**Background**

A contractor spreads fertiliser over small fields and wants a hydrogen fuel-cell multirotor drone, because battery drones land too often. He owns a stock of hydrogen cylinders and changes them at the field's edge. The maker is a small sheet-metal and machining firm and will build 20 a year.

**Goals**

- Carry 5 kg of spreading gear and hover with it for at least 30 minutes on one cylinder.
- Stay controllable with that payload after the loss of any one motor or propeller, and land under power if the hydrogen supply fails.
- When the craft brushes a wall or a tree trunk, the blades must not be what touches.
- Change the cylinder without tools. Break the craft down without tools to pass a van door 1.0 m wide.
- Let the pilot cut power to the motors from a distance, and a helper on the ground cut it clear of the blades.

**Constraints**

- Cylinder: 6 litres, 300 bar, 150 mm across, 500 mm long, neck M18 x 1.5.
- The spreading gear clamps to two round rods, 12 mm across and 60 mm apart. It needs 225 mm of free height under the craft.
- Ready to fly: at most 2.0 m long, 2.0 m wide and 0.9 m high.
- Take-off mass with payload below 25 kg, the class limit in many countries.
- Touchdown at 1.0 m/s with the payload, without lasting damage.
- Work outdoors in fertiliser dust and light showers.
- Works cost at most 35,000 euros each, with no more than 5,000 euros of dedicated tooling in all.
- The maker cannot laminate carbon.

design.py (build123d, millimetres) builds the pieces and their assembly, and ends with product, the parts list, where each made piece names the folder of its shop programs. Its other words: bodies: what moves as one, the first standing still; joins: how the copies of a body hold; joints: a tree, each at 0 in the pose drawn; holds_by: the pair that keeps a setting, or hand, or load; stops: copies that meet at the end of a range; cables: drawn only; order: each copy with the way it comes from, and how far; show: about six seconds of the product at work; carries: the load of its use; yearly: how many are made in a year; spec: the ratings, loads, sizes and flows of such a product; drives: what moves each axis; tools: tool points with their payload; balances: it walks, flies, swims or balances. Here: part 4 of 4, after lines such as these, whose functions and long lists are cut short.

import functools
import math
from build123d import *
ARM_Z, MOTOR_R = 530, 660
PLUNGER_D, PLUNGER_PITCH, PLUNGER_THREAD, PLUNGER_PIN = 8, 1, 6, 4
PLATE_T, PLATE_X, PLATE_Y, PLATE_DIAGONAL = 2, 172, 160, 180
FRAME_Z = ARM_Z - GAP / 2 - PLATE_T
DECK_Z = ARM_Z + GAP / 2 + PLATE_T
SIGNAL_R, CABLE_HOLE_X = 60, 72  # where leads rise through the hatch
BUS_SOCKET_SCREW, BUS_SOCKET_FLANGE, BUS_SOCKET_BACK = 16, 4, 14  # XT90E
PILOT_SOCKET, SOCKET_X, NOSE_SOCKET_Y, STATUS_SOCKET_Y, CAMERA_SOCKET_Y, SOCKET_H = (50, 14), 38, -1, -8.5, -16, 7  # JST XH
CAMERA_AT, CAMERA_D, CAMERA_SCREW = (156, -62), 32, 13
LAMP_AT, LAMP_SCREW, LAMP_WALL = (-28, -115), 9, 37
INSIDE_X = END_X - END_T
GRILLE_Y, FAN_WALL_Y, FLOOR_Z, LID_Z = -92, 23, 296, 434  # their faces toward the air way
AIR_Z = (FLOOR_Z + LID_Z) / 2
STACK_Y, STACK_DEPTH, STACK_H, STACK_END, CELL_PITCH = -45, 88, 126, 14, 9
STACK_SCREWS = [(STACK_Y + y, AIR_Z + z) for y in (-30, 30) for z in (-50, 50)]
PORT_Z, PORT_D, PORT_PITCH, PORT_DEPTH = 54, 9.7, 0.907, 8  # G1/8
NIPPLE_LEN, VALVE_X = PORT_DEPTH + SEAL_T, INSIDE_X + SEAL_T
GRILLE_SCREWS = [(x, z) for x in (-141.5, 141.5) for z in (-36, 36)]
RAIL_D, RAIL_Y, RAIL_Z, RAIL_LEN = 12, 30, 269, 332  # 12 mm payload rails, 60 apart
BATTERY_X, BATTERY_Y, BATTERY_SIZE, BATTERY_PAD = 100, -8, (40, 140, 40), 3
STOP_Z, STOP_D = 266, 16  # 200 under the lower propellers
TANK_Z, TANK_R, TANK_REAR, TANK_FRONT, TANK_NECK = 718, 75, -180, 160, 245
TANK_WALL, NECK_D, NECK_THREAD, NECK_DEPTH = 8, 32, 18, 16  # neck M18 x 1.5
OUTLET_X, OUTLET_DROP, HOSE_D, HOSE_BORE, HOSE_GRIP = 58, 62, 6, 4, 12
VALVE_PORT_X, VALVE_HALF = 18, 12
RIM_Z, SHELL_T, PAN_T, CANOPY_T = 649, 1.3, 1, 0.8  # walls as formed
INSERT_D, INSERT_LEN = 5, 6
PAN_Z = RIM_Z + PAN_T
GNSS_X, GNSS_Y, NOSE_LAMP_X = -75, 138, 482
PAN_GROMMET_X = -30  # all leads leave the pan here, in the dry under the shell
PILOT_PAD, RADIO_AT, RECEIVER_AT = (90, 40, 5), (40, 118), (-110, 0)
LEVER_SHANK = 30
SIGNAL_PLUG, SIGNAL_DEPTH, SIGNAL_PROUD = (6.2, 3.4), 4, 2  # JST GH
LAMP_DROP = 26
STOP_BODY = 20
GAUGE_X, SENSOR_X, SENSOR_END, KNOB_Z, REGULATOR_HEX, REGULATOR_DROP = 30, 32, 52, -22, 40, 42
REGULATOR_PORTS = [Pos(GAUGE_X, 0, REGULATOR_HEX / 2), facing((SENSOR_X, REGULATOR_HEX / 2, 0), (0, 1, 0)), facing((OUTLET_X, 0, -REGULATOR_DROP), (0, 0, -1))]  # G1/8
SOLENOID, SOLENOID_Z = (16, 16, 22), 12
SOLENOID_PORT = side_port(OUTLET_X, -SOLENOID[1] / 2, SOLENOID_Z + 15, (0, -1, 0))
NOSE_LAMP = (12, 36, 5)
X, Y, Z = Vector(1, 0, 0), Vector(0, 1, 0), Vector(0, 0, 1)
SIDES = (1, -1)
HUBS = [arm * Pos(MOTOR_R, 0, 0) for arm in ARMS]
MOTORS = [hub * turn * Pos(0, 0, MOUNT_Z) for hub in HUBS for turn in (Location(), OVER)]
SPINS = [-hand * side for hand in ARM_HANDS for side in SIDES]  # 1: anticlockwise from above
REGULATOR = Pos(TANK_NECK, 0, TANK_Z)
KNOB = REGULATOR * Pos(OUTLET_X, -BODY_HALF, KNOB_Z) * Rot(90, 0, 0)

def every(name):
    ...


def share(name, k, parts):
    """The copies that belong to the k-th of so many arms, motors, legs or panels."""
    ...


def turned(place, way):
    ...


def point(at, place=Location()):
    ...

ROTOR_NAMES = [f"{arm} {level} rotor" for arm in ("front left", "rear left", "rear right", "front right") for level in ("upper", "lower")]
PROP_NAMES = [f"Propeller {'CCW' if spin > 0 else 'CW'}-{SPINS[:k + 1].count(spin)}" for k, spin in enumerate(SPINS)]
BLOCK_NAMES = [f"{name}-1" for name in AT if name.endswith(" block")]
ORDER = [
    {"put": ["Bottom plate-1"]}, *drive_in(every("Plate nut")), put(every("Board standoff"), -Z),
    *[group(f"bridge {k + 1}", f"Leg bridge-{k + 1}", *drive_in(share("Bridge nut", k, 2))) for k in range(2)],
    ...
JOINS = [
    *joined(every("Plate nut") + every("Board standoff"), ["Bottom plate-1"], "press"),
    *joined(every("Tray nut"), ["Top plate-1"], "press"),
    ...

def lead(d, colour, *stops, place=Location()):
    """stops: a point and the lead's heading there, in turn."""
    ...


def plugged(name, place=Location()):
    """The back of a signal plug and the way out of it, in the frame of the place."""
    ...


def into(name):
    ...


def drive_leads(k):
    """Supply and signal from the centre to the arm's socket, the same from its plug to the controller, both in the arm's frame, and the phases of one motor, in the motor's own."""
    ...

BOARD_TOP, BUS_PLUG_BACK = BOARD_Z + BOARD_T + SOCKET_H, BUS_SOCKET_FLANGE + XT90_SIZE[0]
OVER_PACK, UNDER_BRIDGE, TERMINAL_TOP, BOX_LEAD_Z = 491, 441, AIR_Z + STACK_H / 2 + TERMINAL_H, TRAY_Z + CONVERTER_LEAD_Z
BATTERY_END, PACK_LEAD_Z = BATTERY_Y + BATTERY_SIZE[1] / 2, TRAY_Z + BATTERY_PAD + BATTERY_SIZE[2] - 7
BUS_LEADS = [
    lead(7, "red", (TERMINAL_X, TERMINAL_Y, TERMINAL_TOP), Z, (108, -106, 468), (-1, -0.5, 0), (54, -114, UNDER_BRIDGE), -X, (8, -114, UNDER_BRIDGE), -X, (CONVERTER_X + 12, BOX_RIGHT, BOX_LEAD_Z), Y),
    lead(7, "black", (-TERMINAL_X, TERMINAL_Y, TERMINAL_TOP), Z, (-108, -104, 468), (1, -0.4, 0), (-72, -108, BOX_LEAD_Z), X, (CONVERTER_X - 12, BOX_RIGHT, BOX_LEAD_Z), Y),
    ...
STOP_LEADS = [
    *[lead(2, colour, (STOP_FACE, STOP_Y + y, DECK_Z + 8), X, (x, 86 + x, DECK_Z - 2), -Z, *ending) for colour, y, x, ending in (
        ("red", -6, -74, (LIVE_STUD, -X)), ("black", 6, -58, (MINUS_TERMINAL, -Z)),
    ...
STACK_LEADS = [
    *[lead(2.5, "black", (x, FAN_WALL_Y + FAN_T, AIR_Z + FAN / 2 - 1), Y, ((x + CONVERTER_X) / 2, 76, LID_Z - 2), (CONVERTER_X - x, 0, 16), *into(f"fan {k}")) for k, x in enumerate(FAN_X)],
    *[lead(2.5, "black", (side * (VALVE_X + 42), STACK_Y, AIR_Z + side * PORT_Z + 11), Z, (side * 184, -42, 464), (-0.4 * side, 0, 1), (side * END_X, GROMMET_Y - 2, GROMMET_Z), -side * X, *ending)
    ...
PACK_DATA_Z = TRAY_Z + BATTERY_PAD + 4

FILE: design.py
CHARGE_LEADS = [
    lead(2, "white", (BATTERY_X, BATTERY_END, PACK_DATA_Z), Y, (66, 90, UNDER_BRIDGE), -X, (-12, 90, UNDER_BRIDGE), -X, *into("front pack")),
    lead(2, "white", (-BATTERY_X, BATTERY_END, PACK_DATA_Z), Y, (-80, 84, 450), X, *into("rear pack")),
]
SOLENOID_PLUG = (REGULATOR * SOLENOID_PORT * Pos(0, 0, SIGNAL_PROUD)).position
AVIONIC_LEADS = [
    lead(3, "black", *plugged("data"), (-74, 2, FRAME_Z + 2), Z, (-CABLE_HOLE_X, 2, DECK_Z - 2), Z, *into("converter")),
    lead(3, "red", (*PILOT_SOCKET, BOARD_TOP), Z, (CABLE_HOLE_X - 4, 6, DECK_Z - 4), Z, *into("board")),
    lead(2, "red", (SOCKET_X, CAMERA_SOCKET_Y, BOARD_TOP), Z, (62, -18, ARM_Z + 6), X, (112, -28, ARM_Z - 2), (1, -0.6, 0), (CAMERA_AT[0] - 12, CAMERA_AT[1], ARM_Z - 4), X),
    lead(2.5, "black", (CAMERA_AT[0] - 12, CAMERA_AT[1], ARM_Z), -X, (108, -30, ARM_Z + 2), (-1, 1, 0), (CABLE_HOLE_X, -7, DECK_Z - 2), (0, 0.5, 1), (CABLE_HOLE_X + 4, 30, DECK_Z + 14), Y,
         (RADIO_AT[0] + 10, RADIO_AT[1] - 16, DECK_Z + 8), Y),
    lead(2.5, "black", (LAMP_AT[0], LAMP_AT[1] - LAMP_WALL, DECK_Z - PLATE_T - LAMP_DROP), Y, (LAMP_AT[0], LAMP_AT[1], DECK_Z - PLATE_T - LAMP_DROP), Y, (-8, -50, ARM_Z + 8), (0.6, 1, 0),
         (24, -14, ARM_Z + 8), (1, 0.5, 0), (SOCKET_X, STATUS_SOCKET_Y, BOARD_TOP), -Z),
    lead(2, "black", (NOSE_LAMP_X - NOSE_LAMP[0] / 2, 0, PAN_Z + 3), -X, (430, 8, PAN_Z + 3), (-1, 0.4, 0), (330, 84, PAN_Z + 3), (-1, 0.5, 0), (100, 124, PAN_Z + 3), -X,
         (PAN_GROMMET_X + 18, GNSS_Y, PAN_Z + 10), -X, (PAN_GROMMET_X + 3, GNSS_Y, RIM_Z), -Z, (20, 90, 600), (1, -1, -0.3), (CABLE_HOLE_X + 4, 4, DECK_Z - 4), -Z, (54, 0, ARM_Z + 8), -X,
         (SOCKET_X, NOSE_SOCKET_Y, BOARD_TOP), -Z),
    lead(2, "black", (TANK_NECK + SENSOR_X + 10.5, SENSOR_END - 6, TANK_Z), X, (SOLENOID_PLUG.X, 30, TANK_Z + 10), (0, -1, 1), (SOLENOID_PLUG.X, SOLENOID[1] / 2, TANK_Z + 20), -Y),
    lead(3, "black", SOLENOID_PLUG, -Y, (284, -38, TANK_Z - 4), (-0.3, -0.3, -1), (272, -58, 668), (-0.2, -0.6, -1), (250, -96, PAN_Z + 4), (-1, -0.8, 0), (100, -124, PAN_Z + 3), -X,
         (PAN_GROMMET_X + 18, -GNSS_Y, PAN_Z + 10), -X, (PAN_GROMMET_X + 3, -GNSS_Y, RIM_Z), -Z, (-52, -76, 592), (-0.5, 1, -0.3), (-CABLE_HOLE_X - 2, -16, DECK_Z - 2), -Z,
         (-74, -18, FRAME_Z + 2), -Z, *into("regulator")),
    *[lead(3, "black", (GNSS_X + 25, side * GNSS_Y, PAN_Z + 7), X, (PAN_GROMMET_X - 2, side * GNSS_Y, RIM_Z), (0.2, 0, -1), (-16, side * 92, 602), (0.1, -side, -0.7),
           *into(name)) for side, name in zip(SIDES, ("left GNSS", "right GNSS"))],
    lead(2.5, "black", (RADIO_AT[0] - 20, RADIO_AT[1] - 16, DECK_Z + 8), -Y, *into("radio")),
    lead(2.5, "black", (RECEIVER_AT[0] + 20, -6, DECK_Z + 7), X, *into("receiver")),
]


# ---------------------------------------------------------------- pieces
def made(material, finish, *names, folder=None):
    return {name: {"folder": folder or name.lower().replace(" ", "_"), "material": material, "finish": finish} for name in names}


def standard(size, *names, finish="stainless steel"):
    return {name: {"bought": size, "finish": finish} for name in names}


def unit(what, finish, material, grams, **more):
    return {"bought": what, "finish": finish, "material": material, "grams": grams, **more}


def thread(male, d, pitch, start, way, length):
    return {"male": male, "d": d, "pitch": pitch, "from": list(start), "to": list(Vector(start) + way * length)}


BLACK, NYLON, DARK_STEEL = "black anodised", "#1c1c1e plastic", "blackened steel"
MOTOR_KIT = "frameless outrunner motor 8110, 36 slots, 42 poles, 100 rpm/V, 48 V 30 A"
REGULATOR_KIT = "hydrogen cylinder regulator 300 to 0.5 bar, M18x1.5, with hand valve, 12 V 2 W shut-off solenoid, fill port and 102 C relief"
NIPPLE = [thread(True, PORT_D, PORT_PITCH, (0, 0, 0), -Z, NIPPLE_LEN)]
REGULATOR_THREADS = [thread(True, NECK_THREAD, 1.5, (0, 0, 0), -X, NECK_DEPTH),
                     *[thread(False, PORT_D, PORT_PITCH, port.position, -turned(port, Z), PORT_DEPTH + 2) for port in REGULATOR_PORTS]]
STACK_THREADS = ([thread(False, 4, 0.7, (side * INSIDE_X, y - STACK_Y, z - AIR_Z), -side * X, 11) for side in SIDES for y, z in STACK_SCREWS]
                 + [thread(False, PORT_D, PORT_PITCH, (side * INSIDE_X, 0, side * PORT_Z), -side * X, PORT_DEPTH + 2) for side in SIDES]
                 + [thread(False, 3, 0.5, (x, GRILLE_Y - STACK_Y, z), Y, 9) for x, z in GRILLE_SCREWS])
PIECES = {
    **made("aluminium 6061-T6", BLACK, "Top plate", "Spoke post", "Motor base", "Motor bell", "Propeller plate", "Deck post", "Rail collar", "Leg", "Leg clamp", "Pilot tray"),
    **made("aluminium 6061-T6", BLACK, "Root clamp", "Mount clamp", folder="tube_clamp"),
    **made("aluminium 6061-T6", "aluminium", "Arm coupling", "Bearing spacer", "Tee sleeve", "Leg sleeve"),
    **made("aluminium 7075-T6", BLACK, "Bottom plate", "Motor plate", "Spoke", "Payload rail", "Hanger washer"),
    **made("aluminium 6061-T6", BLACK, "Guard band A", "Guard band B", "Guard splice"),
    **made("aluminium 6063-T6", BLACK, "Arm stub", "Arm tube", "Arm spigot", "Skid"),
    **made("aluminium 5052-H32", BLACK, "Leg bridge", "Front frame", "Rear frame", "Housing lid", "Housing floor", "Fan wall", "Grille"),
    **made("stainless steel 303", "stainless steel", "Motor shaft"),
    **made("stainless steel 304", "stainless steel", "Shaft retainer"),
    **made("PA12", NYLON, "Lead guide", "Tube bush", "Spoke foot", "Guard collar", "Skid tee", "Skid cap", "Camera holder", "Lamp holder", "Saddle", *[name[:-2] for name in BLOCK_NAMES]),
    **made("PA12", NYLON, "Plug carrier", "Socket carrier", "Mount cheek", "Shell post", "Battery bay", "Canopy seat", "Canopy keeper"),
    **made("rubber NBR", "black rubber", "Skid band"),
    **made("rubber EPDM", "black rubber", "Saddle pad"),
    **made("foam", "black foam", "Pilot pad", "Battery pad", "Air filter"),
    **made("ASA", "white plastic", "Shell"),
    **made("ASA", "black plastic", "Belly pan"),
    **made("PETG", "clear", "Canopy"),
    **made("resin", "#8d8678 plastic", "Nose lens"),
    **made("FR4", "green plastic", "Power board"),
    # Machine screws without a lock nut go in with thread-locker, which is not listed as a join
    # The clamps' bolts take 1 N m, no more, for the thin tubes, and the cheeks' bolts 0.2; the retainer's screw takes 1.5
    **standard("ISO4762 M4x45", "Fan screw"),
    **standard("ISO4762 M4x50", "Root bolt", "Tee bolt"),
    **standard("ISO4762 M4x55", "Mount bolt", "Leg bolt"),
    **standard("ISO7380 M4x8", "Motor screw", "Bridge screw", "Contactor screw"),
    **standard("ISO4762 M3x60", "Cheek bolt"),
    **standard("ISO7380 M4x10", "Post screw", "Deck screw", "Stack screw", "Coupling screw", "Hanger screw"),
    **standard("ISO4762 M4x10", "Saddle screw"),
    **standard("ISO7380 M5x10", "Retainer screw"),
    **standard("ISO7380 M3x6", "Board screw", "Panel screw", "Converter screw", "Tray screw", "Socket screw"),
    **standard("ISO7380 M2.5x8", "Controller screw"),
    **standard("ISO7380 M3x8", "Grille screw"),
    **standard("ISO10642 M3x22", "Propeller screw"),
    **standard("ISO4026 M4x5", "Collar set screw"),
    **standard("TAPPING 2.9x9.5", "Guide screw", "Holder screw", "Shell screw", "Shell post screw", "Bay screw"),
    **standard("TAPPING 2.9x6.5", "Carrier screw", finish=DARK_STEEL),
    **standard("TAPPING 2.9x9.5", "Collar screw", finish=DARK_STEEL),
    **standard("TAPPING 2.9x13", "Foot screw", finish=DARK_STEEL),
    **standard("ISO7089 M4", "Tee washer"),
    **standard("ISO2338 3x16", "Stator dowel"),
    **standard("ISO2338 3x8", "Stub pin"),
    **standard("ISO2338 3x6", "Clamp pin"),
    **standard("ISO2338 2x6", "Post pin"),
    **standard("INSERT M4x6", "Canopy insert", finish="brass"),
    **standard("ORING 18x2", "Neck ring", finish="black rubber"),
    **standard("ISO10511 M3", "Cheek nut"),
    **standard("ISO10511 M4", "Mount nut", "Leg nut", "Tee nut"),
    **standard("ISO7040 M5", "Lever nut"),
    # The bottom plate's clinch nuts and standoffs are of hardened stainless steel, the grade for sheet of up to 88 HRB
    **standard("CLINCH M3", "Panel nut", "Converter nut", "Tray nut"),
    **standard("CLINCH M4", "Plate nut", "Bridge nut", "Fan nut"),
    **standard("STANDOFF M3x8", "Board standoff"),
    **standard("BEARING 6901", "Bearing outer", "Bearing inner"),
    "Cam lever": unit("quick-release cam lever M5 x 30", BLACK, "aluminium", 15, threads=[thread(True, 5, 0.8, (0, 0, -15), -Z, LEVER_SHANK - 15)]),
    "Arm plunger": unit("miniature sprung index plunger M8 x 1, pin 4, stroke 4", BLACK, "stainless steel", 8, threads=[thread(True, PLUNGER_D, PLUNGER_PITCH, (0, 0, 0), -Z, PLUNGER_THREAD)]),
    "Canopy screw": unit("knurled thumb screw DIN 464 M4 x 6", BLACK, "aluminium", 3, threads=[thread(True, 4, 0.7, (0, 0, 0), -Z, INSERT_LEN)]),
    "Saddle washer": unit("wide washer ISO 7093 for M4", "stainless steel", "stainless steel", 0.8),
    "Port seal": unit("bonded seal G1/8, stainless ring with FKM lip, 400 bar", "stainless steel", "stainless steel", 1.5),
    "Stator": unit(MOTOR_KIT, "copper", "electrical steel", 125),
    "Magnet ring": unit(MOTOR_KIT, DARK_STEEL, "steel", 65),
    "Speed controller": unit("potted brushless speed controller 14S 60 V 60 A on its heat sink", BLACK, "aluminium", 45),
    "Propeller CCW": unit("carbon propeller 30 x 10.5 inch, anticlockwise", "#55534e paint", "carbon fibre", 97),
    "Propeller CW": unit("carbon propeller 30 x 10.5 inch, clockwise", "#55534e paint", "carbon fibre", 97),
    "Power outlet": unit("XT60PW board socket 60 A", "yellow plastic", "PA6", 4),
    "Power plug": unit("XT60 plug 60 A", "yellow plastic", "PA6", 4),
    "Arm socket": unit("XT60I socket 60 A with signal contact", "yellow plastic", "PA6", 4),
    "Arm plug": unit("XT60I plug 60 A with signal contact", "yellow plastic", "PA6", 4),
    "Bus socket": unit("XT90E panel socket 90 A, 120 A for 60 s", "yellow plastic", "PA6", 12,
                       threads=[thread(False, 3, 0.5, (0, side * BUS_SOCKET_SCREW, 0), X, BUS_SOCKET_FLANGE) for side in SIDES]),
    **{name: unit("XT90S anti-spark plug 90 A, 120 A for 60 s", "yellow plastic", "PA6", 8) for name in ("Feed plug", "Battery plug")},
    **{name: unit("JST GH plug", "white plastic", "PBT-GF30", 0.2) for name in ("Pilot plug", "Converter plug", "Regulator plug")},
    "Contactor": unit("sealed latching DC contactor 200 A, 300 A for 60 s, with precharge, open and close coils 48 V pulsed", NYLON, "PA6-GF30", 150),
    "Stop receiver": unit("radio stop receiver 36 to 60 V 0.5 W, fused, with two coil outputs, a button input and a hand switch each for pilot and helper, the helper's latching under a cover", NYLON, "ABS", 22),
    "Camera": unit("pilot's camera 12 V 1.5 W", "#3a3a3c paint", "aluminium", 30),
    "Status lamp": unit("red LED lamp 12 V 1 W", "#d0101c plastic", "PC", 12),
    "Nose lamp": unit("green LED lamp 12 V 1 W", "#20c070 plastic", "PC", 3),
    "Flight controller": unit("flight controller 5 V 3 W, two inertial units, barometer, two supply inputs", NYLON, "aluminium", 75),
    "Radio": unit("telemetry and video radio 5 V 1 W with antenna", NYLON, "ABS", 25),
    "Receiver": unit("radio control receiver 5 V 0.5 W", NYLON, "ABS", 12),
    "GNSS": unit("GNSS receiver with compass 5 V 0.5 W", NYLON, "ABS", 30),
    "Stack": unit("air-cooled PEM fuel cell stack 3.7 kW, 40 V 93 A, with thermistor", "#2c2d30 paint", "stainless steel", 4300, threads=STACK_THREADS),
    "Fan": unit("fan 92 x 38, 48 V 40 W", NYLON, "PBT-GF30", 150),
    "Fan guard": unit("wire finger guard for a 92 fan", DARK_STEEL, "steel", 16),
    "Grommet": unit("grommet 12 bore, for a 16 hole in 1.5 sheet", "black rubber", "rubber EPDM", 1),
    "Pan grommet": unit("grommet 12 bore, for a 16 hole in 1 sheet", "black rubber", "rubber EPDM", 1),
    "Terminal boot": unit("insulating boot for an 8 mm terminal", "black rubber", "silicone", 1),
    "Gas valve": unit("hydrogen solenoid valve G1/8, normally closed, 12 V 3 W, swivel push-in port 6", "aluminium", "aluminium", 65,
                      threads=[thread(True, PORT_D, PORT_PITCH, (0, 0, 0), -X, NIPPLE_LEN)]),
    "Converter": unit("fuel cell controller with buck-boost converter, 36 to 65 V in, 48 V 77 A out, current-limited, fused, blocks reverse current, two data inputs for charge control", BLACK, "aluminium", 450),
    "Battery": unit("lithium polymer pack 12S 44.4 V 1.6 Ah 75C with protection, thermistor and data lead", "#2a2c33 plastic", "PVC", 500),
    "Battery strap": unit("hook-and-loop strap 20 x 450", "black fabric", "fabric", 9),
    "Stop button": unit("latching stop button 16 mm, normally open, 24 V 3 A", "red plastic", "PA6", 12, threads=[thread(True, STOP_D, 1, (0, 0, 0), -Z, STOP_BODY)]),
    "Button nut": unit("panel nut M16 x 1", "stainless steel", "brass", 3, threads=[thread(False, STOP_D, 1, (0, 0, 0), Z, 4)]),
    "Cylinder": unit("carbon-wrapped hydrogen cylinder 6 L 300 bar, neck M18x1.5", "#9c1020 paint", "carbon fibre", 2600,
                     threads=[thread(False, NECK_THREAD, 1.5, (TANK_NECK, 0, 0), -X, NECK_DEPTH + 2)]),
    "Cylinder strap": unit("hook-and-loop strap 32 x 650", "black fabric", "fabric", 20),
    "Regulator": unit(REGULATOR_KIT, "aluminium", "aluminium", 310, threads=REGULATOR_THREADS),
    "Gauge": unit("pressure gauge 400 bar, G1/8 at the back", "#e8e4d8 paint", "stainless steel", 40, threads=NIPPLE),
    "Pressure sensor": unit("pressure sensor 400 bar, G1/8, 5 V 0.05 W", "stainless steel", "stainless steel", 45, threads=NIPPLE),
    "Valve knob": unit(REGULATOR_KIT, "black plastic", "PA6", 10),
    "Hose fitting": unit("push-in fitting G1/8 for 6 mm hose", "brass", "brass", 15, threads=NIPPLE),
    "Hose": unit("polyurethane tube 6 x 4 for push-in fittings, 10 bar", "black plastic", "TPU", 6, tube=HOSE_D, flexible=True),
}
ROTOR_PIECES = ("Bearing inner", "Bearing spacer", "Motor shaft", "Motor bell", "Magnet ring", "Shaft retainer", "Retainer screw", "Propeller plate", "Propeller screw")
ROTOR_RPM, PAIR_THRUST, PAYLOAD = 3150, 130, 5


def flight(turns, seconds, left=1.0, right=1.0):
    return {"move": {name: 360 * turns * (left if "left" in name else right) for name in ROTOR_NAMES}, "seconds": seconds, "steady": True}


product = {
    "name": "Hydrogen fuel-cell drone, coaxial X8 with ring guards",
    "yearly": 20,
    "pieces": PIECES,
    "bodies": {"frame": [], "valve knob": ["Valve knob-1"], **{name: [PROP_NAMES[k], *[copy for piece in ROTOR_PIECES for copy in share(piece, k, 8)]] for k, name in enumerate(ROTOR_NAMES)}},
    "joins": JOINS,
    "joints": [{"name": name, "type": "hinge", "on": "frame", "moves": name, "at": point(motor.position), "axis": [0, 0, spin]} for name, motor, spin in zip(ROTOR_NAMES, MOTORS, SPINS)]
    + [{"name": "hand valve", "type": "hinge", "on": "frame", "moves": "valve knob", "at": point(KNOB.position), "axis": point(Y), "range": [0, 90],
        "holds_by": ["Valve knob-1", "Regulator-1"]}],
    "stops": [{"joint": "hand valve", "at": angle, "between": ["Valve knob-1", "Regulator-1"]} for angle in (0, 90)],
    # 100 rpm/V gives 0.095 N m an ampere. Hover takes 1.15 N m at 2000 rpm, 1.42 at 2280 with the payload.
    # At 30 A, 2.85 N m turn a propeller at 3150 rpm, and a pair lifts 130 N: all four, nearly twice the weight with the payload.
    "drives": [{"joint": name, "by": [f"Stator-{k + 1}", f"Magnet ring-{k + 1}"], "rated": 1.6, "peak": 2.85, "speed": 6 * ROTOR_RPM, "brake": False} for k, name in enumerate(ROTOR_NAMES)],
    "tools": [{"on": "Payload rail-1", "at": [0, 0, RAIL_Z], "payload_kg": PAYLOAD}],
    "carries": [{"on": every("Payload rail"), "newtons": 10 * PAYLOAD}],
    "balances": True,
    # Rails
    #   stack, 40 V 93 A at most and 60 V unloaded -> buck-boost converter -> first bus socket, 48 V 77 A (BUS_LEADS)
    #     hover with the payload takes 3.6 kW of its 3.7, fans and losses included; empty it takes 2.7
    #   two 12S packs side by side, straight on the other two bus sockets: 63 A each at full thrust, and alone they land the craft, with 2 minutes of hover (BUS_LEADS)
    #     each pack reports its current and temperature, and the converter lowers the bus until neither is charged with more than 3 A (CHARGE_LEADS)
    #     while a pack is too hot to charge, or its data are missing, the converter gives no more than the controllers draw, which the flight controller reports
    #   bus, 48 V, 71 A in hover with the payload and 200 A at full thrust: bus sockets -> contactor -> power board -> eight XT60 outlets (BUS_LEADS)
    #   auxiliary, 12 V 3 A from the converter: gas valves, and through its regulator the flight controller's first input
    #   5 V 1.5 A and 12 V 0.5 A from the power board: the flight controller's second input, camera and lamps
    # Loads
    #   each motor: three phases from its speed controller, which takes up to 25 A from an outlet and its signal from the flight controller, both through the arm's plug (drive_leads)
    #   the motors have no brake and no encoder: the controllers sense their back voltage and let them coast, so that nothing is fed back into the bus
    #   three fans, inlet valve, purge valve and the stack's thermistor: the converter's fuel cell controller (STACK_LEADS)
    #   contactor: latching, so that no lost plug or supply drops it in flight; the stop receiver, fed from the packs' side, pulses its coils (STOP_LEADS)
    #   stop: the pilot's or the helper's radio stop switch, from outside the rotors' reach, or the stop button for work on the ground; each opens the contactor and has the converter shut off the gas
    #     only the pilot's switch closes it again, and not while the button is down or the helper's switch is set or unheard; a lost signal does not open it
    #   shut-off solenoid and cylinder pressure: the converter, through the regulator's plug (AVIONIC_LEADS)
    # converter data, bus voltage, GNSS, radio, receiver: flight controller: the radio; lamps: the power board's transistor (AVIONIC_LEADS)
    "cables": [*[wire for k in range(8) for wire in drive_leads(k)], *BUS_LEADS, *STOP_LEADS, *STACK_LEADS, *CHARGE_LEADS, *AVIONIC_LEADS],
    "order": ORDER,
    "show": [{"light": True, "seconds": 0.5}, flight(1, 1.5), flight(4, 1.5), flight(8, 1.5, left=1.125), flight(12, 1.5)],
    "spec": {
        "grams": 19500,
        "size": [1744, 1744, 799],
        "volts": 48,
        "watts": 3700,
        "loads": [{"on": "Motor plate-5", "newtons": PAIR_THRUST, "way": [0, 0, 1], "at": point(HUBS[2].position)}],  # the four arms are alike
        "flows": [{"of": "hydrogen", "bar": 0.5, "in": point((OUTLET_X, 0, -4), REGULATOR), "out": point((-VALVE_X - VALVE_PORT_X, STACK_Y, AIR_Z - PORT_Z - 10)),
                   "open": {"hand valve": 0}, "shut": {"hand valve": 90}, "bore": 2}],
    },
}
